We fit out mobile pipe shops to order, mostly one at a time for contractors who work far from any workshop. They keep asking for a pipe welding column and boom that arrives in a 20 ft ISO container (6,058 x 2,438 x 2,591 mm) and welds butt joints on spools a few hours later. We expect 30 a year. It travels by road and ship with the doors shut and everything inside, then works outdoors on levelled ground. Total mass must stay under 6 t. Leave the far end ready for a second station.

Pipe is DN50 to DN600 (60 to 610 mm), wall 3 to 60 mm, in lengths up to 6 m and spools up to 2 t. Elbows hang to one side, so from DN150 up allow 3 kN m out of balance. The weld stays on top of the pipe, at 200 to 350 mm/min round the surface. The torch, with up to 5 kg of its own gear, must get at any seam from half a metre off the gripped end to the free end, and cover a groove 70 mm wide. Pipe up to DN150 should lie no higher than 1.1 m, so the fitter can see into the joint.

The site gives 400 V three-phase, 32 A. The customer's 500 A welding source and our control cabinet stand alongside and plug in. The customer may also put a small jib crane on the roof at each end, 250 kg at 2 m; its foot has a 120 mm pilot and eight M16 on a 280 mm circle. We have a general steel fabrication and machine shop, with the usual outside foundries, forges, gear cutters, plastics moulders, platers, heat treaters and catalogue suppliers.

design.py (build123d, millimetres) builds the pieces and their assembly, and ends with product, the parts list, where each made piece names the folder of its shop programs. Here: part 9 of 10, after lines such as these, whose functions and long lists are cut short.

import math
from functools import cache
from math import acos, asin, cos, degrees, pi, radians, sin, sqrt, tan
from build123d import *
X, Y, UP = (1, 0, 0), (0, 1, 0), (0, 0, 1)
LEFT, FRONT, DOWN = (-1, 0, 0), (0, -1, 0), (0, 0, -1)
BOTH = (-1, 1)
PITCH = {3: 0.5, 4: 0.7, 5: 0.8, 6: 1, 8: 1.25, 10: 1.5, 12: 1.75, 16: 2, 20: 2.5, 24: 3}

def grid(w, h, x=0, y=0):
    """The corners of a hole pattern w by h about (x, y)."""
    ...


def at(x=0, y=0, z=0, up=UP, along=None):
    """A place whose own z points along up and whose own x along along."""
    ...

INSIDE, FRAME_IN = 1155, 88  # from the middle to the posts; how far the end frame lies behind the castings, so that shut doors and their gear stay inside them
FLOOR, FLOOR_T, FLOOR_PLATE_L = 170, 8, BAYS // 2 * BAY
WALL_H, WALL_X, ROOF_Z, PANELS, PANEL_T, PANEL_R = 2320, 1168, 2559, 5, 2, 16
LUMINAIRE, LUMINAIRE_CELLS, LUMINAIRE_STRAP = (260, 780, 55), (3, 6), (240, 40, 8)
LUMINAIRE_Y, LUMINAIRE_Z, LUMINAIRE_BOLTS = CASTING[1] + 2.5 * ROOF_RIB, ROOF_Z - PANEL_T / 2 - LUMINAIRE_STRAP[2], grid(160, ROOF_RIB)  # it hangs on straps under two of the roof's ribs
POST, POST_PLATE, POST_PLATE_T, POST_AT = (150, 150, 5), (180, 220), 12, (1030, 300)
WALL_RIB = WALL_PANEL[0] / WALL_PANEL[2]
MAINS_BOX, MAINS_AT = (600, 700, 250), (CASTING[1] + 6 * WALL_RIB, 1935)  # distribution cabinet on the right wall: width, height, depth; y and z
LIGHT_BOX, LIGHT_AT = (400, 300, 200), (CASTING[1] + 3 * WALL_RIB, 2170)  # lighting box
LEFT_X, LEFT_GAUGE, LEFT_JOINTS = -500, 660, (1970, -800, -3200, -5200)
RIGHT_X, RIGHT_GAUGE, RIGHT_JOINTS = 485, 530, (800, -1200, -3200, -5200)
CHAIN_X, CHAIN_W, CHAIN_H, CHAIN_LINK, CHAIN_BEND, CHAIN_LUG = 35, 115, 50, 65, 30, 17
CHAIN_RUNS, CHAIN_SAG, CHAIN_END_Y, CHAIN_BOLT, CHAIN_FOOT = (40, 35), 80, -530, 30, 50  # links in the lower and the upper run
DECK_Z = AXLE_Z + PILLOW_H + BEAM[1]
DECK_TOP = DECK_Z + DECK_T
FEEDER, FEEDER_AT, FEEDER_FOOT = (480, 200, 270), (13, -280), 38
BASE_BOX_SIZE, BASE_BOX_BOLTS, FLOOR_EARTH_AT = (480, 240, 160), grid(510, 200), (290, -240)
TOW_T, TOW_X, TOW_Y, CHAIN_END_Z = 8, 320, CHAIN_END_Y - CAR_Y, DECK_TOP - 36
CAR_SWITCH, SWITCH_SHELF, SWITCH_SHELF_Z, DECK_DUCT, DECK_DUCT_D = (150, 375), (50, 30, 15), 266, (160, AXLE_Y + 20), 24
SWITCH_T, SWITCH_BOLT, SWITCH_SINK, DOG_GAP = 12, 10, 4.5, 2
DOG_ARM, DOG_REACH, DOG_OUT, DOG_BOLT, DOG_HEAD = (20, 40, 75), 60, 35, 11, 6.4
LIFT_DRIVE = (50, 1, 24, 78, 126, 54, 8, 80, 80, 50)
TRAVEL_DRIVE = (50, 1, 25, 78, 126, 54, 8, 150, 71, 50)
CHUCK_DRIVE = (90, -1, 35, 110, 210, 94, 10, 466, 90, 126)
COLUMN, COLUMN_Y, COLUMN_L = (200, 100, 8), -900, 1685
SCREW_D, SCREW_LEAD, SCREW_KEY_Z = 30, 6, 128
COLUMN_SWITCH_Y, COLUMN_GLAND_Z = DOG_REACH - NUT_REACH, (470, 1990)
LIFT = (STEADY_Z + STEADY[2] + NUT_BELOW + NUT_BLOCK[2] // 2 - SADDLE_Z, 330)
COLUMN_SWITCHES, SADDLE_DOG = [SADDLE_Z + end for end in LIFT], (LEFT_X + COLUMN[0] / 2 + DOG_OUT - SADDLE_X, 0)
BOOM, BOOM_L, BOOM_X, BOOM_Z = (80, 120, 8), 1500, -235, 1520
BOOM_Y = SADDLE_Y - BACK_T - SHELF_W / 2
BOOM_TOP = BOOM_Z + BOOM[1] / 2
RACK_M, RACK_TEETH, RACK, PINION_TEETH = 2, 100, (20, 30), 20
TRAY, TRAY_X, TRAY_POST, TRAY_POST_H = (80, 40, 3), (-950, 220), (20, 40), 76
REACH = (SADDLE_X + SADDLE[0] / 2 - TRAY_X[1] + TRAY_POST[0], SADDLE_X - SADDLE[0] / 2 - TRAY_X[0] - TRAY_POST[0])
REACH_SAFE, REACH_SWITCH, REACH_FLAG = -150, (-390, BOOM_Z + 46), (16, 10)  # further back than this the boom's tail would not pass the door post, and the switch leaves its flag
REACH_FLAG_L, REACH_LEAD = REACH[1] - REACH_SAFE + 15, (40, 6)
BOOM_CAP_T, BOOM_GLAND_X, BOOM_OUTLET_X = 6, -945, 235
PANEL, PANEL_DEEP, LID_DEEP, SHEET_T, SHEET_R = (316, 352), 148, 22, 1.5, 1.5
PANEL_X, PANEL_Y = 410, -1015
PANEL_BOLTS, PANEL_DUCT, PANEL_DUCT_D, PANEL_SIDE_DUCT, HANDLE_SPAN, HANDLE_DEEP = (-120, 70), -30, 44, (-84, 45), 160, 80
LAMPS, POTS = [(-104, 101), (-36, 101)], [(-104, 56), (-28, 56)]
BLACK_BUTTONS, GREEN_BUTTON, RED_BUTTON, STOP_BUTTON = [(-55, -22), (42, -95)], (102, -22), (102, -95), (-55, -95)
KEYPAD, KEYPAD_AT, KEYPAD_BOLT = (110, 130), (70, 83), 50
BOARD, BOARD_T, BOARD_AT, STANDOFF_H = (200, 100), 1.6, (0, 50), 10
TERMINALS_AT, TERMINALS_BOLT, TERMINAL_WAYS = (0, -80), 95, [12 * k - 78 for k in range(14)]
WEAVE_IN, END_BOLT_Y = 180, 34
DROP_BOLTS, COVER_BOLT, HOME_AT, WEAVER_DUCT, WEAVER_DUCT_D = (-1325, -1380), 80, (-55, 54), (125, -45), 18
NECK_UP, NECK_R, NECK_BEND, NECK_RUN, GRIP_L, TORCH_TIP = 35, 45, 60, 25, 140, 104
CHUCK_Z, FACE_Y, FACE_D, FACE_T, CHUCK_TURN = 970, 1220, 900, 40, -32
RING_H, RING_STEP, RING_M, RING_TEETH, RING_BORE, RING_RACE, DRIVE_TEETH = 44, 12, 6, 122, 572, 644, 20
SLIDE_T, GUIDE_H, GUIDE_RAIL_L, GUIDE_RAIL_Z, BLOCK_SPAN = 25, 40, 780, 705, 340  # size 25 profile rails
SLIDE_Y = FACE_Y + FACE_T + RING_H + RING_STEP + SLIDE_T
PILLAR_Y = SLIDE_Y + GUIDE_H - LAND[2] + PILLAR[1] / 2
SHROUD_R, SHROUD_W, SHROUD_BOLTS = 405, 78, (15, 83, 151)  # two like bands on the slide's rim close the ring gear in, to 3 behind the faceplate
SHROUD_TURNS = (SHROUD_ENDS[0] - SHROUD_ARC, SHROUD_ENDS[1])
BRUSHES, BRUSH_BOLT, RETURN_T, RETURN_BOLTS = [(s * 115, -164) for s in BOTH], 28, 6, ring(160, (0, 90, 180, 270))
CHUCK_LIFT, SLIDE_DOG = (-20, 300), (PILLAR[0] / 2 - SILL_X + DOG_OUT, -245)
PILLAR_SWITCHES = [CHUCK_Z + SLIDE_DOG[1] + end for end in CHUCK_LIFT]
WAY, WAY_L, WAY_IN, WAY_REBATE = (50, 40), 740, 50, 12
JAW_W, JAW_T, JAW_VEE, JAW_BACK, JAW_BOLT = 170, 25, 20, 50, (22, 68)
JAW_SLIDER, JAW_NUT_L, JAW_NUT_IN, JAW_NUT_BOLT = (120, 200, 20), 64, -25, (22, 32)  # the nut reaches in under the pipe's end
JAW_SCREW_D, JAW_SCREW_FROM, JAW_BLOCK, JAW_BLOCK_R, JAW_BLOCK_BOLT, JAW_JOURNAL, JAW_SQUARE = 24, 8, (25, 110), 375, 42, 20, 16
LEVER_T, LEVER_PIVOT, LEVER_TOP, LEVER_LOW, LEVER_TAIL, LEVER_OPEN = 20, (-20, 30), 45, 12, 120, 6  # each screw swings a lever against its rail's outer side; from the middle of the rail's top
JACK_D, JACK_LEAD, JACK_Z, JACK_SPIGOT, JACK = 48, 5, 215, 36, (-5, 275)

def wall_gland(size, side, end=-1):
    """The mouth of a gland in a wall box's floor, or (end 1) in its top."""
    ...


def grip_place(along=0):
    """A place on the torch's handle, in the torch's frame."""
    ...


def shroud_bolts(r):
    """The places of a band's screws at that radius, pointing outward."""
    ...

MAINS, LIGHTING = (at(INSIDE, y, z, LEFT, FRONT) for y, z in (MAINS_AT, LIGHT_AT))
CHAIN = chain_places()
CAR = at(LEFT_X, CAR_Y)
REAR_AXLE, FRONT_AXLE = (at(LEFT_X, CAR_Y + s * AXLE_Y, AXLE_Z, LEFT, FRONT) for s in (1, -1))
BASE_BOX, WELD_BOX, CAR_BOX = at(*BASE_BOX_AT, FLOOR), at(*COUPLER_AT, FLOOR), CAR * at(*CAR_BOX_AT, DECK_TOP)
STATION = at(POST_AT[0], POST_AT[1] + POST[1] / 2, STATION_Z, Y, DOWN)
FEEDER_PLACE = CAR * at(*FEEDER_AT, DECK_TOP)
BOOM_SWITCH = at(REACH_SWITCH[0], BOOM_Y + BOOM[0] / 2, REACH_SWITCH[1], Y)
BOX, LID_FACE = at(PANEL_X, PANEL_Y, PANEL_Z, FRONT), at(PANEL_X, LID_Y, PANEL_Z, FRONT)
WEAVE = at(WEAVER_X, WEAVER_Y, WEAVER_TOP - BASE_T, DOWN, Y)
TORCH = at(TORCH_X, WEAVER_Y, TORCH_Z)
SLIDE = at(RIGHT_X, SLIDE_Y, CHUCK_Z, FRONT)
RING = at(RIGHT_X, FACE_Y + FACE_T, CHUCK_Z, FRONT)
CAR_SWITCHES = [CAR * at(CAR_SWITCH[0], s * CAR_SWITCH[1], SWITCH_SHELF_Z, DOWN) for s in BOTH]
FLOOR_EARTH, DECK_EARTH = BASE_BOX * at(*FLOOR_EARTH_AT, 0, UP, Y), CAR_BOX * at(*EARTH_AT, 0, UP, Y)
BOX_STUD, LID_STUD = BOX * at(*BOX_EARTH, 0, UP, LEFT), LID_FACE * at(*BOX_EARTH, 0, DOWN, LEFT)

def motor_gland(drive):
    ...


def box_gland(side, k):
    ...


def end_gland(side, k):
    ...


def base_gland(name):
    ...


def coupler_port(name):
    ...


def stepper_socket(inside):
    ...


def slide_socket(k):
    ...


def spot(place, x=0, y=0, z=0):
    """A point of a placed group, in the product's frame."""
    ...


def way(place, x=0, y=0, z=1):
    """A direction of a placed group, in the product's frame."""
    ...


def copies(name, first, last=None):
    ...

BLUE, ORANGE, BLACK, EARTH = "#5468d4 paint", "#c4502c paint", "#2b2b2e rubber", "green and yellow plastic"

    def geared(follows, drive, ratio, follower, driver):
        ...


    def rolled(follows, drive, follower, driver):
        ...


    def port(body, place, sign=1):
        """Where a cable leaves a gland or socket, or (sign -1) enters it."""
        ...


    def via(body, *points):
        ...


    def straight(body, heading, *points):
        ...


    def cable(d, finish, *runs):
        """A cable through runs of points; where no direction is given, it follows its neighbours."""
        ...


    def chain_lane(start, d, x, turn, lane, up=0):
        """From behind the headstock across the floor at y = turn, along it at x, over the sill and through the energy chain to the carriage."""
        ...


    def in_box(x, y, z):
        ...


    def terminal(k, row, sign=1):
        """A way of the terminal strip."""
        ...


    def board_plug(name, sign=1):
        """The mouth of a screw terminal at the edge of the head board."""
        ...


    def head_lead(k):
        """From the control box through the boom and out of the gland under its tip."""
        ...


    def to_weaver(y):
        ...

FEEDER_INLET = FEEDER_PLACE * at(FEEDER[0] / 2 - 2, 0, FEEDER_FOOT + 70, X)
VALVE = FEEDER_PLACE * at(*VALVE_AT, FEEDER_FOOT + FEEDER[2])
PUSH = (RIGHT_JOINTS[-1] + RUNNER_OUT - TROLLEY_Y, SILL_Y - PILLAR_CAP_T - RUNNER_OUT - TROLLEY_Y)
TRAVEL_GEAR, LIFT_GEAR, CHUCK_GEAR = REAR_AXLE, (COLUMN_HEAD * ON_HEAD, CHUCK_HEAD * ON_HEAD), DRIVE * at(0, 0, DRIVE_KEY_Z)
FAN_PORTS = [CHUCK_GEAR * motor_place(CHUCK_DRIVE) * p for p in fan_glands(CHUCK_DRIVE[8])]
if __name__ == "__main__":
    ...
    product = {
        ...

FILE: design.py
        "couples": [
            rolled("rear axle", "travel", "Carriage wheel-1", "Sill rail-2"),
            {"follows": "front axle", "drive": "rear axle", "between": ["Sprocket-2", "Sprocket-1"], "belt": "Axle chain-1"},
            geared("travel worm", "rear axle", 100, "Travel worm-1", "Travel worm wheel-1"),
            geared("travel rotor", "travel worm", 3, "Travel rotor-1", "Travel worm-1"),
            geared("lift screw", "lift", -360 / SCREW_LEAD, "Boom lift screw-1", "Boom lift nut-1"),
            geared("lift rotor", "lift screw", 15, "Lift worm-2", "Lift worm wheel-2"),
            *[rolled(f"guide roller {k + 1}", "lift", f"Guide roller-{k + 1}", f"Guide strip-{k // 2 + 1}") for k in range(4)],
            {"follows": "reach", "drive": "handwheel", "ratio": -radians(RACK_M * PINION_TEETH / 2), "between": ["Rack-1", "Reach pinion-1"]},
            *[rolled(f"boom roller {k}", "reach", f"Boom roller-{k}", "Boom-1") for k in range(1, 5)],
            geared("weave screw", "weave", -360 / 8, "Weave screw-1", "Weave nut-1"),
            geared("chuck lift screw", "chuck lift", -360 / SCREW_LEAD, "Chuck lift screw-1", "Chuck lift nut-1"),
            geared("chuck lift rotor", "chuck lift screw", 15, "Lift worm-1", "Lift worm wheel-1"),
            {"follows": "pinion shaft", "drive": "chuck", "ratio": RING_TEETH / DRIVE_TEETH, "between": ["Chuck pinion-1", "Ring gear-1"]},
            geared("chuck worm", "pinion shaft", 40, "Chuck worm-1", "Chuck worm wheel-1"),
            geared("chuck rotor", "chuck worm", 2.75, "Chuck rotor-1", "Chuck worm-1"),
            *[{"follows": f"jaw {k}", "drive": f"jaw screw {k}", "ratio": -PITCH[JAW_SCREW_D] / 360, "between": [f"Jaw nut-{k}", f"Jaw screw-{k}"]} for k in (1, 2)],
            *[rolled(f"trolley wheel {k + 1}", "trolley", f"Trolley wheel-{k + 1}", f"Rail-{k // 2 + 3}") for k in range(4)],
            {"follows": "roller height", "drive": "jack nut", "ratio": -JACK_LEAD / 360, "between": ["Jack screw-1", "Jack nut-1"]},
        ],
        "followers": [{"joint": f"brake lever {k}", "between": [f"Brake lever-{k}", f"Brake screw-{k}"], "toward": 1} for k in (1, 2)],
        "stops": [
            {"joint": "reach", "at": REACH[0], "between": ["Tray post-2", "Saddle shelf-2"]},
            {"joint": "reach", "at": REACH[1], "between": ["Tray post-1", "Saddle shelf-2"]},
            {"joint": "lift", "at": LIFT[0], "between": ["Boom lift nut-1", "Screw steady-1"]},
            {"joint": "lift", "at": LIFT[1], "between": ["Nut block-2", "Lift stop-2"]},
            {"joint": "chuck lift", "at": CHUCK_LIFT[0], "between": ["Chuck lift nut-1", "Stop collar-1"]},
            {"joint": "chuck lift", "at": CHUCK_LIFT[1], "between": ["Nut block-1", "Lift stop-1"]},
            {"joint": "trolley", "at": PUSH[0], "between": ["Trolley wheel-1", "End stop-5"]},
            {"joint": "trolley", "at": PUSH[1], "between": ["Trolley wheel-2", "Tube cap-1"]},
            *[{"joint": f"brake lever {k}", "at": LEVER_OPEN, "between": [f"Brake lever-{k}", f"Brake pin-{2 * k}"]} for k in (1, 2)],
            *[{"joint": "roller height", "at": end, "between": ["Jack screw-1", "Jack key-1"]} for end in JACK],
        ],
        "loops": [{"between": [f"link {len(CHAIN)}", "carriage"], "at": [CHAIN_X, CHAIN_END_Y - y, CHAIN_END_Z], "axis": X} for y in (0, CHAIN_LUG)],
        "drives": [
            {"joint": "travel", "by": ["Travel motor-1", "Travel rotor-1"], "rated": 600, "peak": 650, "speed": 26},  # the grip of four driven wheels under 4.4 kN; the gearbox would give 1000 N, and 70 N moves the carriage
            {"joint": "lift", "by": ["Lift motor-2", "Lift rotor-2"], "rated": 20000, "peak": 24000, "speed": 9.3, "brake": True},
            {"joint": "cross", "by": ["Slide case-1", "Slide table-1"], "rated": 200, "peak": 260, "speed": 10},
            {"joint": "torch", "by": ["Slide case-2", "Slide table-2"], "rated": 200, "peak": 260, "speed": 10},
            {"joint": "weave", "by": ["Weave stepper-1", "Weave screw-1"], "rated": 100, "peak": 120, "speed": 100},
            {"joint": "chuck lift", "by": ["Lift motor-1", "Lift rotor-1"], "rated": 20000, "peak": 24000, "speed": 9.3, "brake": True},
            {"joint": "chuck", "by": ["Chuck motor-1", "Chuck rotor-1"], "rated": 3000, "peak": 4000, "speed": 12.7, "brake": True},
        ],
        "tools": [{"on": "Torch nozzle-1", "at": spot(TORCH, 0, 0, -TORCH_TIP), "payload_kg": 5}, {"on": "Faceplate-1", "at": spot(RING, 0, 0, FACE_T + WAY[1] + JAW_SLIDER[2] + JAW_T / 2), "payload_kg": 1000}],

        # Electrics. The control cabinet (fuses, safety relay, PLC, four inverters) and the 500 A welding source are left out. The cabinet's three plugs go into the connection box behind the headstock; the source's leads and gas hose into the coupler beside it.
        # 400 V three-phase from the inverters: travel motor 1.1 A and lift motor 2 A by the motor cable in the chain; chuck lift motor 2 A and chuck motor 2.7 A by their own cables.
        # The spring brakes of chuck, chuck lift and boom lift are released by their inverters' relays, through the motors' cables. All four motors have an encoder with a cable of its own; an end switch gives the zero of each slide.
        # 230 V, 0.2 A from the cabinet by two cores of the chuck motor's cable: that motor's fan, which the inverter's relay runs at full speed however slowly the chuck turns.
        # 400 V, 32 A from the site into the mains cabinet on the wall: 16 A on to the connection box and by its plug to the control cabinet; 230 V, 0.2 A by the lighting box to the luminaire. Both wall boxes are earthed at their own bars.
        # 24 V, 10 A from the cabinet by the control cable in the chain: head board 3 A behind its own fuse, wire feeder 3.5 A, gas valve 0.3 A, keypad, lamps and switches.
        # 5 V, 0.1 A from the head board's converter: its microcontroller, the bus driver and the two knobs.
        # Welding current, 500 A: by 120 mm2 in the chain to the feeder and the torch; back by jaws, sliders, ways, faceplate and return ring, which are all bare and are pressed together by the grip, and by the two brushes.
        # The three steppers carry their own drives and encoders. The head board gives each 24 V, 0.8 A behind a fuse of its own, step and direction, and reads its home switch; the two selectors jog the cross and the torch slide both ways.
        # Start and Stop go to the PLC, which gives the head board its run signal. PLC, head board and keypad share an RS-485 bus: the keypad jogs travel, lifts and chuck, and the knobs' settings reach the PLC.
        # Six limit switches and the reach switch go to the PLC. Off its flag the reach switch bars inward travel from 900 before the sill on, where the boom's tail nears the open left leaf; and the PLC bars the last 200 of travel until the boom stands above the faceplate.
        # The two emergency stops, on the control box and on the crane post, lie in series in two channels to the safety relay, which cuts the inverters, the drives' 24 V and the arc, and sets the three brakes.
        # Every motor cable has an earth core; floor, deck, control box and lid each have an earth lead and a screw of their own.
        # Shielding gas runs by hoses to the valve and the torch socket; the passages in valve, socket and torch are not drawn
        "cables": [
            cable(22, BLACK, chain_lane(coupler_port("torch"), 22, -84, 2385, -28), via("carriage", (-25, -395, 345), (-85, -450, 425), (-105, -620, 440), (-95, -950, 410), (-115, -1100, 445)), port("carriage", FEEDER_INLET * at(-8, 6), -1)),  # welding cable, 120 mm2
            cable(10, "#6b625b rubber", chain_lane(coupler_port("gas"), 10, -62, 2410, -10, -6), via("carriage", (5, -420, 380), (-55, -490, 455), (-80, -640, 470), (-110, -900, 440), (-300, -1000, 450), (-470, -1012, 590), (-520, -1025, 675), (-535, -1095, 695)), port("carriage", VALVE * at(40, 0, 22, X), -1)),  # gas hose
            cable(7, "#6b625b rubber", port("carriage", VALVE * at(-40, 0, 22, LEFT)), via("carriage", (-730, -1152, 655)), port("carriage", FEEDER_PLACE * at(-FEEDER[0] / 2 - 24, 0, FEEDER_FOOT + 173), -1)),  # gas, from the valve to the torch socket
            cable(17, BLACK, chain_lane(base_gland("motors"), 17, -45, 2300, 6), via("carriage", (5, -405, 330), (-110, -405, 372), (-188, -480, 385)), port("carriage", CAR_BOX * box_gland(1, 3), -1)),  # motor cable, 10 x 1.5 and earth 6, screened
            cable(15, "grey rubber", chain_lane(base_gland("control"), 15, -27, 2278, 28), via("carriage", (25, -402, 352), (-110, -408, 395), (-230, -475, 388)), port("carriage", CAR_BOX * box_gland(1, 2), -1)),  # control cable, 25 x 1
            cable(7, "green plastic", chain_lane(base_gland("encoders"), 7, -14, 2260, -10, 8), via("carriage", (-15, -440, 312), (-48, -455, 370), (-65, -530, 386), (-75, -640, 380)), port("carriage", CAR_BOX * end_gland(1, 1), -1)),  # encoders of travel and lift
            cable(10, BLACK, port("carriage", CAR_BOX * box_gland(1, 1)), via("carriage", (-300, -560, 440), (-340, -640, 500)), port("carriage", REAR_AXLE * motor_gland(TRAVEL_DRIVE), -1)),  # travel motor
            cable(6, "green plastic", port("carriage", CAR_BOX * end_gland(-1, 1)), via("carriage", (-402, -690, 440), (-362, -660, 505)), port("carriage", REAR_AXLE * motor_gland(TRAVEL_DRIVE) * at(8.5), -1)),  # its encoder
            cable(10, BLACK, port("carriage", CAR_BOX * box_gland(-1, 0)), via("carriage", (-345, -850, 440), (-380, -830, 560)), straight("carriage", UP, (-420, -843, 800), (-420, -843, 1800)), via("carriage", (-365, -740, 2040)), port("carriage", LIFT_GEAR[0] * motor_gland(LIFT_DRIVE), -1)),  # lift motor with its brake
            cable(6, "green plastic", port("carriage", CAR_BOX * end_gland(-1, 0)), via("carriage", (-410, -760, 440), (-425, -815, 620)), straight("carriage", UP, (-432, -843, 800), (-432, -843, 1800)), via("carriage", (-375, -735, 2040)), port("carriage", LIFT_GEAR[0] * motor_gland(LIFT_DRIVE) * at(-8.5), -1)),  # its encoder
            cable(8, BLACK, port("carriage", CAR_BOX * box_gland(-1, 3)), via("carriage", (-170, -950, 375), (-160, -1100, 420)), port("carriage", FEEDER_INLET * at(0, -12), -1)),  # feeder and gas valve
            *[cable(4, BLACK, port("carriage", CAR_BOX * box_gland(-1, 1) * at(4 * s)), via("carriage", (-310, -880 + 5 * s, 420)), straight("carriage", UP, (-394, COLUMN_Y + 12 * s, 580), (-394, COLUMN_Y + 12 * s, z - 150)), port("carriage", at(-394, COLUMN_Y + COLUMN_SWITCH_Y, z - 20, DOWN), -1)) for s, z in zip(BOTH, COLUMN_SWITCHES)],  # lift limits
            *[cable(4, BLACK, port("carriage", CAR_BOX * box_gland(1, 0) * at(4 * s)), [["carriage", spot(CAR, DECK_DUCT[0] + 4 * s, DECK_DUCT[1], z), DOWN] for z in (DECK_TOP + 7, DECK_Z - 5)], via("carriage", *run), port("carriage", place * at(-20, 0, SWITCH_T / 2, LEFT), -1))
              for s, place, run in zip(BOTH, CAR_SWITCHES, ([(-350, -620, 312), (-350, -1130, 312), (-395, -1205, 285)], [(-365, -530, 290), (-398, -505, 266)]))],  # travel limits
            cable(16, "#c9ccd0 plastic", port("carriage", CAR_BOX * box_gland(-1, 2)), via("carriage", (-260, -880, 450), (-330, -830, 560), (-450, -770, 580), (-545, -750, 520)), port("carriage", at(LEFT_X - 60, COLUMN_Y + COLUMN[1] / 2 + 26, COLUMN_GLAND_Z[0], Y), -1),
                  [["carriage", [LEFT_X - 60, COLUMN_Y + 38, COLUMN_GLAND_Z[0]], FRONT], ["carriage", [LEFT_X - 58, COLUMN_Y - 15, 540], UP], ["carriage", [LEFT_X - 45, COLUMN_Y + 15, 1930], UP], ["carriage", [LEFT_X - 92, COLUMN_Y + 15, COLUMN_GLAND_Z[1]], LEFT]],
                  port("carriage", at(LEFT_X - COLUMN[0] / 2 - 26, COLUMN_Y + 15, COLUMN_GLAND_Z[1], LEFT)), via("carriage", (-695, -850, 1880), (-680, -640, 1600)), via("boom", (-680, -600, 1260), (-775, -760, 1130), (-915, -1010, 1230)),
                  [["boom", [BOOM_GLAND_X, BOOM_Y, BOOM_Z - BOOM[1] / 2 + z], UP] for z in (-40, 10)], [["boom", [x, BOOM_Y + 20, BOOM_Z + 5], X] for x in (-880, 300)], [["boom", [PANEL_X + PANEL_DUCT - 9, BOOM_Y, BOOM_TOP + z], UP] for z in (-10, 15)], port("boom", BOX * at(TERMINALS_AT[0] - 40, TERMINALS_AT[1] - 20, STANDOFF_H + 18, FRONT), -1)),  # conduit to the control box; its loop is long enough for the lowest lift and the furthest reach
            cable(17, BLACK, port("carriage", FEEDER_PLACE * at(-FEEDER[0] / 2 - 40, 0, FEEDER_FOOT + 150, LEFT)), via("carriage", (-930, -1170, 500), (-1015, -1280, 345), (-850, -1400, 268), (-683, -1420, 314), (-522, -1420, 483), (-412, -1400, 661)), via("saddle", (-344, -1390, 1016), (-300, -1385, 1400)), via("boom", (-146, -1383, 1511)), via("weaver", (70, -1440, 1430)), port("weaver", TORCH * grip_place(GRIP_L), -1)),  # torch hose
            cable(7, BLACK, port("carriage", VALVE * at(-25, 0, 37)), via("carriage", (-720, -1130, 790), (-770, -930, 800), (-790, -860, 960)), via("saddle", (-770, -1130, 1180), (-750, -1165, 1400), (-735, -1150, 1650)), via("boom", (-560, -1090, 1712), (-200, BOOM_Y, 1672), (150, BOOM_Y, 1672)), [["boom", in_box(-PANEL[0] / 2 - 10, *PANEL_SIDE_DUCT), X], ["boom", in_box(-PANEL[0] / 2 + 15, *PANEL_SIDE_DUCT), X]], port("boom", BOX * at(TERMINALS_AT[0] - 80, TERMINALS_AT[1] - 20, STANDOFF_H + 18, FRONT), -1)),  # wire inching and gas test, with slack for the highest lift
            cable(6, BLACK, via("boom", (-146, -1383, 1520), (-100, -1240, 1640), (-69, BOOM_Y - TRAY[0] / 2 - 3, BOOM_TOP + TRAY_POST_H + TRAY[1]))),  # cord that carries the torch hose
            cable(5, BLACK, board_plug("cross"), head_lead(0), via("boom", (265, -1045, 1392), (340, -1030, 1400), (500, -1025, 1412)), port("boom", slide_socket(0), -1)),  # 24 V, 0 V, step, direction and home
            cable(5, BLACK, board_plug("torch"), head_lead(1), via("boom", (222, -1085, 1368), (205, -1140, 1385)), via("cross slide", (215, -1160, 1480)), port("cross slide", slide_socket(1), -1)),
            cable(4.5, BLACK, board_plug("weave"), head_lead(2), to_weaver(3), [["torch slide", spot(WEAVE * stepper_socket(WEAVE_IN)), X]]),
            cable(3.5, BLACK, board_plug("homes"), via("boom", in_box(70, 120, 50), in_box(10, -40, 60)), head_lead(3), to_weaver(-3), straight("torch slide", DOWN, (160, -1333, 1212)), straight("torch slide", X, (185, -1333, 1186), (232, -1333, 1186)), straight("torch slide", UP, (259, -1335, 1214)), straight("torch slide", FRONT, (259, -1362, 1240), (259, -1440, 1240)), port("torch slide", WEAVE * at(HOME_AT[0] + 20, HOME_AT[1], 6, X), -1)),  # home switch
            cable(4, BLACK, port("boom", BOOM_SWITCH * at(20, 0, SWITCH_T / 2, X))[:1], straight("boom", FRONT, *[(REACH_SWITCH[0] + REACH_LEAD[0], BOOM_Y + y, REACH_SWITCH[1] - 2) for y in (BOOM[0] / 2 - 1, BOOM[0] / 2 - 12)]), straight("boom", X, (-280, BOOM_Y + 5, BOOM_Z + 35), (320, BOOM_Y + 5, BOOM_Z + 35)),
                  [["boom", [PANEL_X + PANEL_DUCT, BOOM_Y + 14, BOOM_TOP + z], UP] for z in (-10, 15)], via("boom", in_box(10, -125, 70)), terminal(10, -1, -1)),  # reach switch
            cable(4, "red plastic", terminal(0, 1), via("boom", in_box(-70, -35, 45)), board_plug("supply", -1)),  # 24 V and 0 V
            cable(5, "violet plastic", terminal(1, 1), via("boom", in_box(-30, -45, 62), in_box(60, -35, 45)), board_plug("plc", -1)),  # RS-485 pair, run signal and 0 V, to and from the PLC
            *[cable(2, colour, port("boom", LID_FACE * at(x + u, y + v, -48, DOWN)), via("boom", in_box(x / 2 + u, 125 + v / 4, 45)), board_plug("knobs", -1))
              for x, y in POTS for (u, v), colour in zip(grid(14, 26), ("blue plastic", "white plastic", "red plastic"))],  # 0 V, wiper and 5 V
            *[cable(2, colour, port("boom", LID_FACE * at(x + u, y + v, -48, DOWN)), via("boom", in_box(x / 2 + 10 + u, 130 + v / 4, 55)), board_plug("jog", -1))
              for x, y in BLACK_BUTTONS for (u, v), colour in zip(grid(14, 26), ("blue plastic", "white plastic", "blue plastic", "grey plastic"))],  # 0 V and a signal for each way
            *[cable(2.5, colour, port("boom", LID_FACE * at(x + u, y + 13 * s, -deep, DOWN)), terminal(k, s, -1))
              for k, ((x, y), u, deep) in enumerate([*[(p, 7, 48) for p in LAMPS], (STOP_BUTTON, -7, 48), (STOP_BUTTON, 7, 48), (GREEN_BUTTON, 7, 48), (RED_BUTTON, 7, 48)], 2) for s, colour in zip(BOTH, ("blue plastic", "red plastic"))],  # two leads for each lamp and button, four for the emergency stop's two channels
            *[cable(2.5, colour, port("boom", LID_FACE * at(KEYPAD_AT[0] + 4 * i, KEYPAD_AT[1] + 4 * s, 0, DOWN)), terminal(8 + (i > 0), s, -1))
              for i, pair in zip(BOTH, (("blue plastic", "red plastic"), ("white plastic", "violet plastic"))) for s, colour in zip(BOTH, pair)],  # keypad: 0 V, 24 V and the RS-485 pair
            *[cable(d, finish, port("frame", base_gland(name)), via("frame", (430 + 3 * x, 2310 + x, 260 + 3 * x), (60, 2370 + x, 300 + 3 * x), (-140 + x, 2330 + x, 330)), port("chuck slide", CHUCK_GEAR * motor_gland(CHUCK_DRIVE) * at(x), -1)) for name, d, finish, x in (("chuck", 12, BLACK, -4), ("chuck encoder", 7, "green plastic", 7))],  # chuck motor with its brake and fan; encoder
            cable(5, BLACK, [["chuck slide", spot(p), way(p, 0, 0, s)] for p, s in zip(FAN_PORTS, (1, -1))]),  # from its terminal box on to the fan: live, neutral and earth
            *[cable(d, finish, port("frame", base_gland(name)), via("frame", (650 + 3 * x, 2260, 290), (640 + 2 * x, 2020, 480), (634 + x, 1720, 900)), port("frame", LIFT_GEAR[1] * motor_gland(LIFT_DRIVE) * at(x), -1)) for name, d, finish, x in (("lift", 12, BLACK, -4), ("lift encoder", 7, "green plastic", 7))],  # chuck lift motor with its brake; encoder
            *[cable(18, BLACK, port("frame", coupler_port(f"return {k + 1}")), via("frame", (250 + 90 * k, 2340, 350), (300 + 150 * k, 2240, 700)), via("chuck slide", (RIGHT_X + x, 1980, 950), (RIGHT_X + x, 1680, 910), (RIGHT_X + x, 1450, 808)), [["chuck slide", spot(SLIDE, x, y, z), FRONT] for z in (-10, SLIDE_T)]) for k, (x, y) in enumerate(BRUSHES)],  # welding return, 2 x 70 mm2, with slack for the chuck's lift
            *[cable(4, BLACK, port("frame", base_gland(name)), via("frame", (640, 2220 + 5 * s, 320), (400, 2040 + 5 * s, 375), (216, 1800, 350 + 5 * s), (216, 1520, 400 + 5 * s)), straight("frame", UP, (216, PILLAR_Y + 10 * s, 540), (216, PILLAR_Y + 10 * s, z - 110)), port("frame", at(216, SLIDE_Y + DOG_REACH, z - 20, DOWN), -1)) for name, s, z in zip(("low limit", "high limit"), BOTH, PILLAR_SWITCHES)],  # chuck lift limits
            cable(7, "yellow plastic", port("frame", base_gland("stop")), via("frame", (900, 2220, 180)), straight("frame", FRONT, (POST_AT[0], 2080, FLOOR + 4.5), (POST_AT[0], 500, FLOOR + 4.5)), straight("frame", UP, (POST_AT[0], POST_AT[1] + POST[1] / 2 + 26, 300)), port("frame", STATION * at(53, 0, 26, X), -1)),  # second emergency stop, four cores
            cable(12, "grey rubber", port("frame", MAINS * wall_gland(MAINS_BOX, -1)), straight("frame", DOWN, (INSIDE + 4, MAINS_AT[0] + WALL_RIB, 1300), (INSIDE + 4, MAINS_AT[0] + WALL_RIB, 520)), via("frame", (1080, 2480, 270)), port("frame", BASE_BOX * at(BASE_BOX_SIZE[0] / 2 + 22, 0, BASE_BOX_SIZE[2] / 2, X), -1)),  # the station's feed and earth, 5 x 2.5
            cable(9, "grey rubber", port("frame", MAINS * wall_gland(MAINS_BOX, 1)), straight("frame", FRONT, (1140, 1580, 1460), (1140, 1250, 1460)), straight("frame", UP, (1140, 1125, 1620)), port("frame", LIGHTING * wall_gland(LIGHT_BOX, -1), -1)),  # to the lighting box: live, neutral and earth
            cable(9, "grey rubber", port("frame", LIGHTING * wall_gland(LIGHT_BOX, -1, 1)), straight("frame", Y, (1110, 1250, LUMINAIRE_Z - 10), (1110, 1600, LUMINAIRE_Z - 10)), straight("frame", LEFT, (1000, 1700, LUMINAIRE_Z + 2), (120, 1700, LUMINAIRE_Z + 2)),
                  port("frame", at(0, LUMINAIRE_Y + LUMINAIRE[1] / 2 + 18, LUMINAIRE_Z - LUMINAIRE[2] / 2, Y), -1)),  # luminaire: live, neutral and earth
            cable(4.5, EARTH, port("frame", base_gland("earth")), via("frame", (890, 2345, 190)), port("frame", FLOOR_EARTH * at(26.5, 0, 3.35, X), -1)),  # earth of the floor
            cable(4.5, EARTH, port("carriage", CAR_BOX * end_gland(1, 0)), via("carriage", (-122, -770, 372)), port("carriage", DECK_EARTH * at(26.5, 0, 3.35, X), -1)),  # earth of the deck
            *[cable(3.5, EARTH, terminal(k, -1), via("boom", in_box(TERMINAL_WAYS[k] - 10, -118, deep)), port("boom", stud * at(26.5, 0, SHEET_T + 3.35, X), -1)) for k, deep, stud in ((12, 45, BOX_STUD), (13, 110, LID_STUD))],  # earth of box and lid
        ],
        "order": [
            {"put": ["Corner casting-1"]},
            {"put": ["Door sill-1"], "from": UP, "travel": 200},
            {"put": ["Left corner casting-1"], "from": X, "travel": 30},
            {"put": ["Bottom side rail-1", "Bottom side rail-2"], "from": UP, "travel": 200},
            {"put": ["Corner casting-2", "Left corner casting-2"], "from": Y, "travel": 30},
            {"put": ["Door sill-2"], "from": UP, "travel": 200},
            {"put": [*copies("Floor joist", 1, 8), "Floor bearer-1", "Floor bearer-2"], "from": UP, "travel": 150},
            {"put": [*copies("Corner post", 1, 4)], "from": UP, "travel": 80},
            {"group": "floor plate", "steps": [
                {"put": ["Left floor plate-1"]},
                {"put": [*copies("Track pad", 1, 10), "Anchor pad-5", "Anchor pad-6"], "from": DOWN, "travel": 30},
            ]},
            {"put": ["@floor plate"], "from": UP, "travel": 40},
            {"group": "floor plate 2", "steps": [
                {"put": ["Right floor plate-1"]},
                {"put": ["Post pad-1"], "from": DOWN, "travel": 30},
                {"put": [*copies("Anchor pad", 1, 4)], "from": DOWN, "travel": 30},
                {"put": copies("Track pad", 11, 16), "from": DOWN, "travel": 30},
            ]},
            {"put": ["@floor plate 2"], "from": UP, "travel": 40},
            {"group": "floor plate 3", "steps": [
                {"put": ["Left floor plate-2"]},
                {"put": [*copies("Track pad", 17, 26), "Anchor pad-11", "Anchor pad-12"], "from": DOWN, "travel": 30},
            ]},
            {"put": ["@floor plate 3"], "from": UP, "travel": 40},
            {"group": "floor plate 4", "steps": [
                {"put": ["Right floor plate-2"]},
                {"put": ["Post pad-2"], "from": DOWN, "travel": 30},
                {"put": copies("Anchor pad", 7, 10), "from": DOWN, "travel": 30},
                {"put": copies("Track pad", 27, 32), "from": DOWN, "travel": 30},
            ]},
            {"put": ["@floor plate 4"], "from": UP, "travel": 40},
            {"put": ["Middle floor plate-1"], "from": UP, "travel": 30},
            {"put": ["Middle floor plate-2"], "from": UP, "travel": 30},
            {"put": copies("Lashing ring", 1, 6), "from": UP, "travel": 40},
            {"put": ["Wall panel-1"], "from": X, "travel": 80},
            {"put": ["Wall panel-2"], "from": X, "travel": 80},
            {"put": ["Wall panel-3"], "from": X, "travel": 80},
            {"put": ["Wall panel-4"], "from": X, "travel": 80},
            {"put": ["Wall panel-5"], "from": X, "travel": 80},
            {"put": ["Wall panel-6"], "from": LEFT, "travel": 80},
            {"put": ["Wall panel-7"], "from": LEFT, "travel": 80},
            {"put": ["Sill panel-1"], "from": LEFT, "travel": 80},
            {"put": ["Window-1"], "from": LEFT, "travel": 100},
            {"put": ["Head panel-1"], "from": LEFT, "travel": 80},
            {"put": ["Wall panel-8"], "from": LEFT, "travel": 80},
            {"put": ["Wall panel-9"], "from": LEFT, "travel": 80},
            {"put": ["Left corner casting-3", "Corner casting-3", "Left corner casting-4", "Corner casting-4"], "from": UP, "travel": 30},
            {"put": ["Top side rail-1", "Top side rail-2"], "from": UP, "travel": 100},
            {"put": ["Door header-1", "Door header-2"], "from": UP, "travel": 150},
            {"put": ["Door lintel-1"], "from": FRONT, "travel": 150},
            {"put": ["Door lintel-2"], "from": Y, "travel": 150},
            {"put": [*copies("Lock keeper", 1, 4)], "from": FRONT, "travel": 20},
            {"put": [*copies("Lock keeper", 5, 8)], "from": Y, "travel": 20},
            {"group": "crane post", "steps": [
                {"put": ["Crane post-1"]},
                {"put": ["Post plate-1"], "from": DOWN, "travel": 30},
                {"put": ["Post plate-2"], "from": UP, "travel": 30},
            ]},
            {"put": ["@crane post"], "from": UP, "travel": 100},
            {"group": "crane post 2", "steps": [
                {"put": ["Crane post-2"]},
                {"put": ["Post plate-3"], "from": DOWN, "travel": 30},
                {"put": ["Post plate-4"], "from": UP, "travel": 30},
            ]},
            {"put": ["@crane post 2"], "from": UP, "travel": 100},
            {"put": ["Roof beam-1"], "from": UP, "travel": 100},
            {"put": ["Roof beam-2"], "from": UP, "travel": 100},
            *[{"put": [closure], "from": UP, "travel": 60} for closure in copies("Roof closure", 1, 2 * PANELS)],
            {"put": ["Crane roof panel-1"], "from": UP, "travel": 60},
            {"put": ["Roof panel-1"], "from": UP, "travel": 60},
            {"put": ["Roof panel-2"], "from": UP, "travel": 60},
            {"put": ["Roof panel-3"], "from": UP, "travel": 60},
            {"put": ["Crane roof panel-2"], "from": UP, "travel": 60},
            {"put": copies("Crane seat pad", 1, 2), "from": UP, "travel": 60},
            {"group": "crane seat", "steps": [
                {"put": ["Crane seat base-1"]},
                {"put": ["Crane seat flange-1"], "from": UP, "travel": 30},
            ]},
            {"put": ["@crane seat"], "from": UP, "travel": 40},
            {"group": "crane seat 2", "steps": [
                {"put": ["Crane seat base-2"]},
                {"put": ["Crane seat flange-2"], "from": UP, "travel": 30},
            ]},
            {"put": ["@crane seat 2"], "from": UP, "travel": 40},
            {"put": copies("Crane seat screw", 1, 8), "from": UP, "travel": 75},
            {"put": ["Luminaire strap-1", "Luminaire strap-2"], "from": DOWN, "travel": 30},
            {"put": ["Luminaire-1"], "path": [[0, 0, -200], [0, -1700, 0]]},
            {"put": copies("Luminaire screw", 1, 4), "path": [[0, 0, -250], [0, -1700, 0]]},
            {"put": ["Post foot bolt-1"], "from": UP, "travel": 200},
            {"put": ["Post foot bolt-2"], "from": UP, "travel": 200},
            {"put": ["Post foot bolt-3"], "from": UP, "travel": 200},
            {"put": ["Post foot bolt-4"], "from": UP, "travel": 200},
            {"put": ["Post foot bolt-5"], "from": UP, "travel": 200},
            {"put": ["Post foot bolt-6"], "from": UP, "travel": 200},
            {"put": ["Post foot bolt-7"], "from": UP, "travel": 200},
            {"put": ["Post foot bolt-8"], "from": UP, "travel": 200},
            {"put": ["Post head bolt-1"], "from": DOWN, "travel": 200},
            {"put": ["Post head bolt-2"], "from": DOWN, "travel": 200},
            {"put": ["Post head bolt-3"], "from": DOWN, "travel": 200},
            {"put": ["Post head bolt-4"], "from": DOWN, "travel": 200},
            {"put": ["Post head bolt-5"], "from": DOWN, "travel": 200},
            {"put": ["Post head bolt-6"], "from": DOWN, "travel": 200},
            {"put": ["Post head bolt-7"], "from": DOWN, "travel": 200},
            {"put": ["Post head bolt-8"], "from": DOWN, "travel": 200},
            {"put": copies("Wall strap", 1, 4), "path": [[-400, 0, 0], [0, -2400, 0]]},
            {"put": ["Mains cabinet-1"], "path": [[-400, 0, 0], [0, -2400, 0]]},
            {"put": ["Lighting box-1"], "path": [[-400, 0, 0], [0, -1400, 0]]},
            {"put": copies("Wall box bolt", 1, 8), "path": [[-400, 0, 0], [0, -2400, 0]]},
            {"group": "headstock", "steps": [
                {"put": ["Base beam-1", "Base beam-2"]},
                {"put": ["Cross beam-1", "Cross beam-2"], "from": UP, "travel": 200},
                {"put": ["Tube cap-1", "Tube cap-2"], "from": FRONT, "travel": 30},
                {"put": ["Foot lug-1", "Foot lug-2"], "from": LEFT, "travel": 30},
                {"put": ["Foot lug-3", "Foot lug-4"], "from": X, "travel": 30},
                {"put": ["Pillar-1", "Pillar-2"], "from": UP, "travel": 50},
                {"put": ["Tube cap-3", "Tube cap-4"], "from": UP, "travel": 30},
                {"put": ["Pillar gusset-1", "Pillar gusset-3"], "from": FRONT, "travel": 40},
                {"put": ["Pillar gusset-2", "Pillar gusset-4"], "from": Y, "travel": 40},
                {"put": ["Scooped plate-1"], "from": FRONT, "travel": 100},
                {"put": ["Lift bridge-1"], "from": FRONT, "travel": 150},
                {"put": ["Lift stop-1"], "from": DOWN, "travel": 30},
                {"put": ["Eye bolt-1", "Eye bolt-2"], "from": UP, "travel": 30},
                {"put": ["Limit switch-1", "Limit switch-2"], "from": X, "travel": 20},
                {"put": [*copies("Switch screw", 1, 4)], "from": X, "travel": 26},
                {"put": ["Profile rail-1", "Profile rail-2"], "from": FRONT, "travel": 60},
                {"put": [*copies("Rail screw", 1, 26)], "from": FRONT, "travel": 35},
                {"put": [*copies("Rail block", 1, 4)], "from": UP, "travel": 800},
                {"group": "chuck slide", "steps": [
                    {"put": ["Chuck slide-1"]},
                    {"group": "drive tube", "steps": [
                        {"put": ["Drive boss-1"]},
                        {"put": ["Drive tube-1"], "from": Y, "travel": 20},
                        {"put": ["Drive flange-1"], "from": Y, "travel": 20},
                        {"put": ["Bearing 6207 inner ring-1", "Bearing 6207 outer ring-1"], "from": FRONT, "travel": 25},
                    ]},
                    {"put": ["@drive tube"], "from": Y, "travel": 60},
                    {"put": [*copies("Drive tube screw", 1, 4)], "from": FRONT, "travel": 43},
                    {"group": "pinion shaft", "steps": [
                        {"put": ["Pinion shaft-1"]},
                        {"put": ["Key 12x32-1"], "from": [0.919135, 0, 0.393942], "travel": 15},
                        {"put": ["Chuck pinion-1"], "from": FRONT, "travel": 60},
                    ]},
                    {"put": ["@pinion shaft"], "from": FRONT, "travel": 580},
                    {"put": ["Key 10x100-1"], "from": [0.919135, 0, 0.393942], "travel": 15},
                    {"put": ["Chuck gearbox-1", "Chuck worm wheel-1", "Chuck worm-1", "Chuck motor-1", "Chuck motor cowl-1", "Chuck rotor-1"], "from": Y, "travel": 200},
                    {"put": [*copies("Chuck drive screw", 1, 3)], "from": Y, "travel": 28},
                    {"put": ["Pinion shaft shim-1"], "from": Y, "travel": 30},
                    {"put": ["Pinion shaft circlip-1"], "from": Y, "travel": 30},
                    {"put": ["Brush holder-1", "Brush holder-2", "Brush-1", "Brush-2"], "from": FRONT, "travel": 30},
                    {"put": [*copies("Brush screw", 1, 4)], "from": Y, "travel": 38},
                ]},
                {"put": ["@chuck slide"], "path": [[-80, 0, 0], [0, -850, 0]]},
                {"put": [*copies("Block screw", 1, 16)], "from": FRONT, "travel": 38},
                {"group": "dog", "steps": [
                    {"put": ["Dog arm-1"]},
                    {"put": ["Dog bolt-1"], "from": LEFT, "travel": 38},
                    {"put": ["Dog nut-1"], "from": X, "travel": 20},
                ]},
                {"put": ["@dog"], "from": Y, "travel": 110},
                {"put": ["Dog arm screw-1", "Dog arm screw-2"], "from": FRONT, "travel": 38},
                {"put": ["Nut block-1"], "from": Y, "travel": 200},
                {"put": [*copies("Nut block screw", 1, 4)], "from": FRONT, "travel": 48},
                {"put": ["Ring dowel-1", "Diamond pin-1"], "from": FRONT, "travel": 20},
                {"put": ["Ring shroud-1", "Ring shroud-2"], "from": FRONT, "travel": 100},
                *[{"put": [f"Guard screw-{3 * k + n + 3}"], "from": way(SLIDE * Rot(0, 0, a) * p), "travel": 15} for k, a in enumerate(SHROUD_TURNS) for n, p in enumerate(shroud_bolts(SHROUD_R))],
                {"group": "chuck", "steps": [
                    {"put": ["Faceplate-1"]},
                    {"put": ["Return ring-1"], "from": Y, "travel": 30},
                    {"put": [*copies("Return ring screw", 1, 4)], "from": Y, "travel": 23},
                    {"put": ["Ring dowel-2", "Diamond pin-2"], "from": Y, "travel": 20},
                    {"put": ["Ring gear-1", "Ring race-1"], "from": Y, "travel": 60},
                    {"put": [*copies("Ring gear screw", 1, 8)], "from": Y, "travel": 70},
                    {"put": ["Jaw way-1", "Jaw way-2"], "from": FRONT, "travel": 60},
                    {"put": [*copies("Way screw", 1, 8)], "from": FRONT, "travel": 60},
                    {"put": ["Jaw nut-1"], "from": [0.848048, 0, -0.529919], "travel": 340},
                    {"put": ["Jaw screw-1"], "from": [0.848048, 0, -0.529919], "travel": 400},
                    {"put": ["Jaw block-1"], "from": [0.848048, 0, -0.529919], "travel": 60},
                    {"put": ["Block dowel-1", "Block dowel-2"], "from": FRONT, "travel": 60},
                    {"put": ["Jaw block screw-1", "Jaw block screw-2"], "from": FRONT, "travel": 58},
                    {"put": ["Circlip-1"], "from": [0.848048, 0, -0.529919], "travel": 30},
                    {"put": ["Jaw slider-1"], "from": FRONT, "travel": 30},
                    {"put": ["Jaw slider bolt-1", "Jaw slider bolt-2"], "from": FRONT, "travel": 48},
                    {"put": ["Jaw-1"], "from": FRONT, "travel": 30},
                    {"put": ["Jaw washer-1", "Jaw washer-2"], "from": FRONT, "travel": 10},
                    {"put": ["Jaw bolt-1", "Jaw bolt-2"], "from": FRONT, "travel": 48},
                    {"put": ["Jaw nut-2"], "from": [-0.848048, 0, 0.529919], "travel": 340},
                    {"put": ["Jaw screw-2"], "from": [-0.848048, 0, 0.529919], "travel": 400},
                    {"put": ["Jaw block-2"], "from": [-0.848048, 0, 0.529919], "travel": 60},
                    {"put": ["Block dowel-3", "Block dowel-4"], "from": FRONT, "travel": 60},
                    {"put": ["Jaw block screw-3", "Jaw block screw-4"], "from": FRONT, "travel": 58},
                    {"put": ["Circlip-2"], "from": [-0.848048, 0, 0.529919], "travel": 30},
                    {"put": ["Jaw slider-2"], "from": FRONT, "travel": 30},
                    {"put": ["Jaw slider bolt-3", "Jaw slider bolt-4"], "from": FRONT, "travel": 48},
                    {"put": ["Jaw-2"], "from": FRONT, "travel": 30},
                    {"put": ["Jaw washer-3", "Jaw washer-4"], "from": FRONT, "travel": 10},
                    {"put": ["Jaw bolt-3", "Jaw bolt-4"], "from": FRONT, "travel": 48},
                ]},
                {"put": ["@chuck"], "from": FRONT, "travel": 150},
                {"put": [*copies("Ring race screw", 1, 10)], "from": Y, "travel": 48},
                {"put": ["Chuck lift nut-1"], "path": [[0, 0, -80], [0, 300, 0]]},
                {"put": ["Nut set screw-1"], "from": Y, "travel": 20},
                {"group": "pinion guard", "steps": [
                    {"put": ["Pinion guard-1"]},
                    {"put": ["Guard front-1"], "from": FRONT, "travel": 20},
                ]},
                {"put": ["@pinion guard"], "from": LEFT, "travel": 190},
                {"put": ["Guard screw-1", "Guard screw-2"], "from": LEFT, "travel": 15},
                {"put": ["Head dowel-1", "Head dowel-2"], "from": UP, "travel": 15},
                {"put": ["Chuck lift screw-1"], "from": UP, "travel": 600},
                {"group": "bearing head", "steps": [
                    {"put": ["Bearing head-1"]},
                    {"put": ["Bearing 6205 inner ring-1", "Bearing 6205 outer ring-1"], "from": DOWN, "travel": 25},
                ]},
                {"put": ["@bearing head"], "from": UP, "travel": 200},
                {"put": ["Lift thrust housing washer-1", "Lift thrust balls-1", "Lift thrust shaft washer-1"], "from": UP, "travel": 170},
                {"put": ["Lock nut-1"], "from": UP, "travel": 150},
                {"put": ["Key 8x63-1"], "from": X, "travel": 15},
                {"put": ["Lift gearbox-1", "Lift worm wheel-1", "Lift worm-1", "Lift motor-1", "Lift motor cowl-1", "Lift rotor-1"], "from": UP, "travel": 140},
                {"put": [*copies("Lift drive screw", 1, 3)], "from": UP, "travel": 73},
                {"put": ["Stop collar-1"], "from": DOWN, "travel": 30},
            ]},
            {"put": ["@headstock"], "path": [[0, 0, 100], [0, -3000, 0]]},
            {"put": ["Anchor bolt-1"], "from": UP, "travel": 43},
            {"put": ["Anchor bolt-2"], "path": [[0, 0, 43], [-300, 0, 0]]},
            {"put": ["Anchor bolt-3"], "from": UP, "travel": 43},
            {"put": ["Anchor bolt-4"], "from": UP, "travel": 43},
            {"put": ["Connection box-1"], "from": UP, "travel": 100},
            {"put": [*copies("Box screw", 1, 4)], "from": UP, "travel": 100},
            {"put": ["Earth terminal-1"], "from": UP, "travel": 15},
            {"put": ["Earth lock washer-1"], "from": UP, "travel": 15},
            {"put": ["Earth screw-1"], "from": UP, "travel": 13},
            {"put": ["Weld coupler-1"], "from": UP, "travel": 100},
            {"put": copies("Box screw", 9, 12), "from": UP, "travel": 100},
            {"put": ["Stop station-1"], "from": Y, "travel": 30},
            {"put": ["Handle screw-3", "Handle screw-4"], "from": Y, "travel": 60},
            {"put": ["Emergency stop-2"], "from": Y, "travel": 20},
            {"group": "glide shelf", "steps": [
                {"put": ["Glide shelf-1"]},
                {"put": copies("Glide leg", 1, 3), "from": DOWN, "travel": 30},
                {"put": ["Glide nose-1"], "from": FRONT, "travel": 30},
            ]},
            {"put": ["@glide shelf"], "from": LEFT, "travel": 200},
            {"put": copies("Box screw", 13, 15), "from": UP, "travel": 130},
            {"group": "track stand", "steps": [
                {"put": ["Wide stand bar-1"]},
                {"put": ["Stand leg-1", "Stand leg-2"], "from": DOWN, "travel": 30},
                {"put": ["Stand pad-1", "Stand pad-2"], "from": UP, "travel": 30},
                {"put": ["Trough strap-1"], "from": X, "travel": 30},
            ]},
            {"put": ["@track stand"], "from": UP, "travel": 300},
            {"group": "track stand 2", "steps": [
                {"put": ["Wide stand bar-2"]},
                {"put": ["Stand leg-3", "Stand leg-4"], "from": DOWN, "travel": 30},
                {"put": ["Stand pad-3", "Stand pad-4"], "from": UP, "travel": 30},
                {"put": ["Trough strap-2"], "from": X, "travel": 30},
            ]},
            {"put": ["@track stand 2"], "from": UP, "travel": 300},
            {"group": "track stand 3", "steps": [
                {"put": ["Wide stand bar-3"]},
                {"put": ["Stand leg-5", "Stand leg-6"], "from": DOWN, "travel": 30},
                {"put": ["Stand pad-5", "Stand pad-6"], "from": UP, "travel": 30},
                {"put": ["Trough strap-3"], "from": X, "travel": 30},
            ]},
            {"put": ["@track stand 3"], "from": UP, "travel": 300},
            {"group": "track section", "steps": [
                {"put": ["Inner rail-1", "Inner rail-2"]},
                {"put": ["End tie-1"], "from": UP, "travel": 60},
                {"put": ["Wide tie-1", "Wide tie-9"], "from": UP, "travel": 60},
            ]},
            {"put": ["@track section"], "from": UP, "travel": 150},
            {"group": "sill section", "steps": [
                {"put": ["Sill rail-1", "Sill rail-2"]},
                {"put": ["Wide tie-2", "Wide tie-8"], "from": UP, "travel": 60},
            ]},
            {"put": ["@sill section"], "from": UP, "travel": 150},
            {"group": "track section 2", "steps": [
                {"put": ["Long rail-1", "Long rail-2"]},
                {"put": [*copies("Wide tie", 3, 5)], "from": UP, "travel": 60},
                {"put": ["Long rail web-1", "Long rail web-2"], "from": DOWN, "travel": 30},
            ]},
            {"put": ["@track section 2"], "from": UP, "travel": 150},
            {"group": "track section 3", "steps": [
                {"put": ["Rail-1", "Rail-2"]},
                {"put": ["End tie-2"], "from": UP, "travel": 60},
                {"put": ["Wide tie-6", "Wide tie-7"], "from": UP, "travel": 60},
                {"put": ["Rail web-1", "Rail web-2"], "from": DOWN, "travel": 30},
            ]},
            {"put": ["@track section 3"], "from": UP, "travel": 150},
            {"put": [*copies("Track bolt", 1, 10)], "from": UP, "travel": 43},
            {"put": copies("Track floor bolt", 1, 6), "from": UP, "travel": 53},
            {"put": ["End stop-1", "End stop-2"], "from": UP, "travel": 60},
            {"put": [*copies("Stop bolt", 1, 4)], "from": UP, "travel": 23},
            {"put": ["End stop-3", "End stop-4"], "path": [[0, 0, 45], [0, -2400, 0]]},
            {"put": [*copies("Stop floor bolt", 1, 4)], "path": [[0, 0, 135], [0, -2400, 0]]},
            {"group": "track stand 4", "steps": [
                {"put": ["Narrow stand bar-1"]},
                {"put": ["Stand leg-7", "Stand leg-8"], "from": DOWN, "travel": 30},
                {"put": ["Stand pad-7", "Stand pad-8"], "from": UP, "travel": 30},
            ]},
            {"put": ["@track stand 4"], "from": UP, "travel": 300},
            {"group": "track stand 5", "steps": [
                {"put": ["Narrow stand bar-2"]},
                {"put": ["Stand leg-9", "Stand leg-10"], "from": DOWN, "travel": 30},
                {"put": ["Stand pad-9", "Stand pad-10"], "from": UP, "travel": 30},
            ]},
            {"put": ["@track stand 5"], "from": UP, "travel": 300},
            {"group": "track stand 6", "steps": [
                {"put": ["Narrow stand bar-3"]},
                {"put": ["Stand leg-11", "Stand leg-12"], "from": DOWN, "travel": 30},
                {"put": ["Stand pad-11", "Stand pad-12"], "from": UP, "travel": 30},
            ]},
            {"put": ["@track stand 6"], "from": UP, "travel": 300},
            {"group": "track section 4", "steps": [
                {"put": ["Long sill rail-1", "Long sill rail-2"]},
                {"put": ["Narrow tie-2", "Narrow tie-3", "Narrow tie-10"], "from": UP, "travel": 60},
                {"put": ["Short rail web-1", "Short rail web-2"], "from": DOWN, "travel": 30},
            ]},
            {"put": ["@track section 4"], "from": UP, "travel": 150},
            {"group": "parking section", "steps": [
                {"put": ["Parking rail-1", "Parking rail-2"]},
                {"put": ["Narrow tie-1", "Narrow tie-11"], "from": UP, "travel": 60},
            ]},
            {"put": ["@parking section"], "from": UP, "travel": 150},
            {"group": "track section 5", "steps": [
                {"put": ["Rail-3", "Rail-4"]},
                {"put": [*copies("Narrow tie", 4, 6)], "from": UP, "travel": 60},
                {"put": ["Rail web-3", "Rail web-4"], "from": DOWN, "travel": 30},
            ]},
            {"put": ["@track section 5"], "from": UP, "travel": 150},
            {"group": "track section 6", "steps": [
                {"put": ["Rail-5", "Rail-6"]},
                {"put": [*copies("Narrow tie", 7, 9)], "from": UP, "travel": 60},
                {"put": ["Rail web-5", "Rail web-6"], "from": DOWN, "travel": 30},
            ]},
            {"put": ["@track section 6"], "from": UP, "travel": 150},
            {"put": [*copies("Track bolt", 11, 20)], "from": UP, "travel": 43},
            *[{"put": copies("Track floor bolt", k, k + 1), "path": [[0, 0, 70], [0, -800, 0]]} for k in (7, 9, 11)],
            {"put": ["End stop-5", "End stop-6"], "from": UP, "travel": 60},
            {"put": [*copies("Stop bolt", 5, 8)], "from": UP, "travel": 23},
            {"put": ["Dog nut-2", "Dog nut-3"], "from": UP, "travel": 20},
            {"put": ["Track dog bolt-1", "Track dog bolt-2"], "from": UP, "travel": 63},
            {"group": "trough", "steps": [
                {"put": ["Trough-1"]},
                {"put": ["Chain pad-1"], "from": DOWN, "travel": 20},
            ]},
            {"put": ["@trough"], "from": UP, "travel": 300},
            {"put": [*copies("Trough screw", 1, 6)], "from": UP, "travel": 13},

            {"group": "trolley", "steps": [
                {"put": ["Trolley deck-1"]},
                {"put": [*copies("Wheel fork", 1, 4)], "from": DOWN, "travel": 40},
                {"put": copies("Brake cheek", 1, 4), "from": DOWN, "travel": 80},
                {"put": ["Trolley end-1"], "from": FRONT, "travel": 30},
                {"put": ["Trolley end-2"], "from": Y, "travel": 30},
                {"put": ["Trolley side-1"], "from": LEFT, "travel": 30},
                {"put": ["Trolley side-2"], "from": X, "travel": 30},
                {"put": ["Jack sleeve-1"], "from": UP, "travel": 40},
                {"put": ["Sleeve gusset-1"], "from": X, "travel": 30},
                {"put": ["Sleeve gusset-2"], "from": Y, "travel": 30},
                {"put": ["Sleeve gusset-3"], "from": LEFT, "travel": 30},
                {"put": ["Sleeve gusset-4"], "from": FRONT, "travel": 30},
                {"put": ["Brake boss-1", "Brake boss-2"], "from": UP, "travel": 30},
                {"put": ["Brake lever-1", "Brake lever-2"], "from": DOWN, "travel": 60},
                {"put": copies("Brake pin", 1, 4), "from": FRONT, "travel": 45},
                {"group": "trolley wheel", "steps": [
                    {"put": ["Trolley wheel-1"]},
                    {"put": ["Wheel pin-1"], "from": X, "travel": 200},
                    {"put": ["Bearing 6204 inner ring-1", "Bearing 6204 outer ring-1"], "from": LEFT, "travel": 70},
                    {"put": ["Bearing 6204 inner ring-2", "Bearing 6204 outer ring-2"], "from": X, "travel": 70},
                ]},
                {"put": ["@trolley wheel"], "from": DOWN, "travel": 130},
                {"group": "trolley wheel 2", "steps": [
                    {"put": ["Trolley wheel-2"]},
                    {"put": ["Wheel pin-2"], "from": X, "travel": 200},
                    {"put": ["Bearing 6204 inner ring-3", "Bearing 6204 outer ring-3"], "from": LEFT, "travel": 70},
                    {"put": ["Bearing 6204 inner ring-4", "Bearing 6204 outer ring-4"], "from": X, "travel": 70},
                ]},
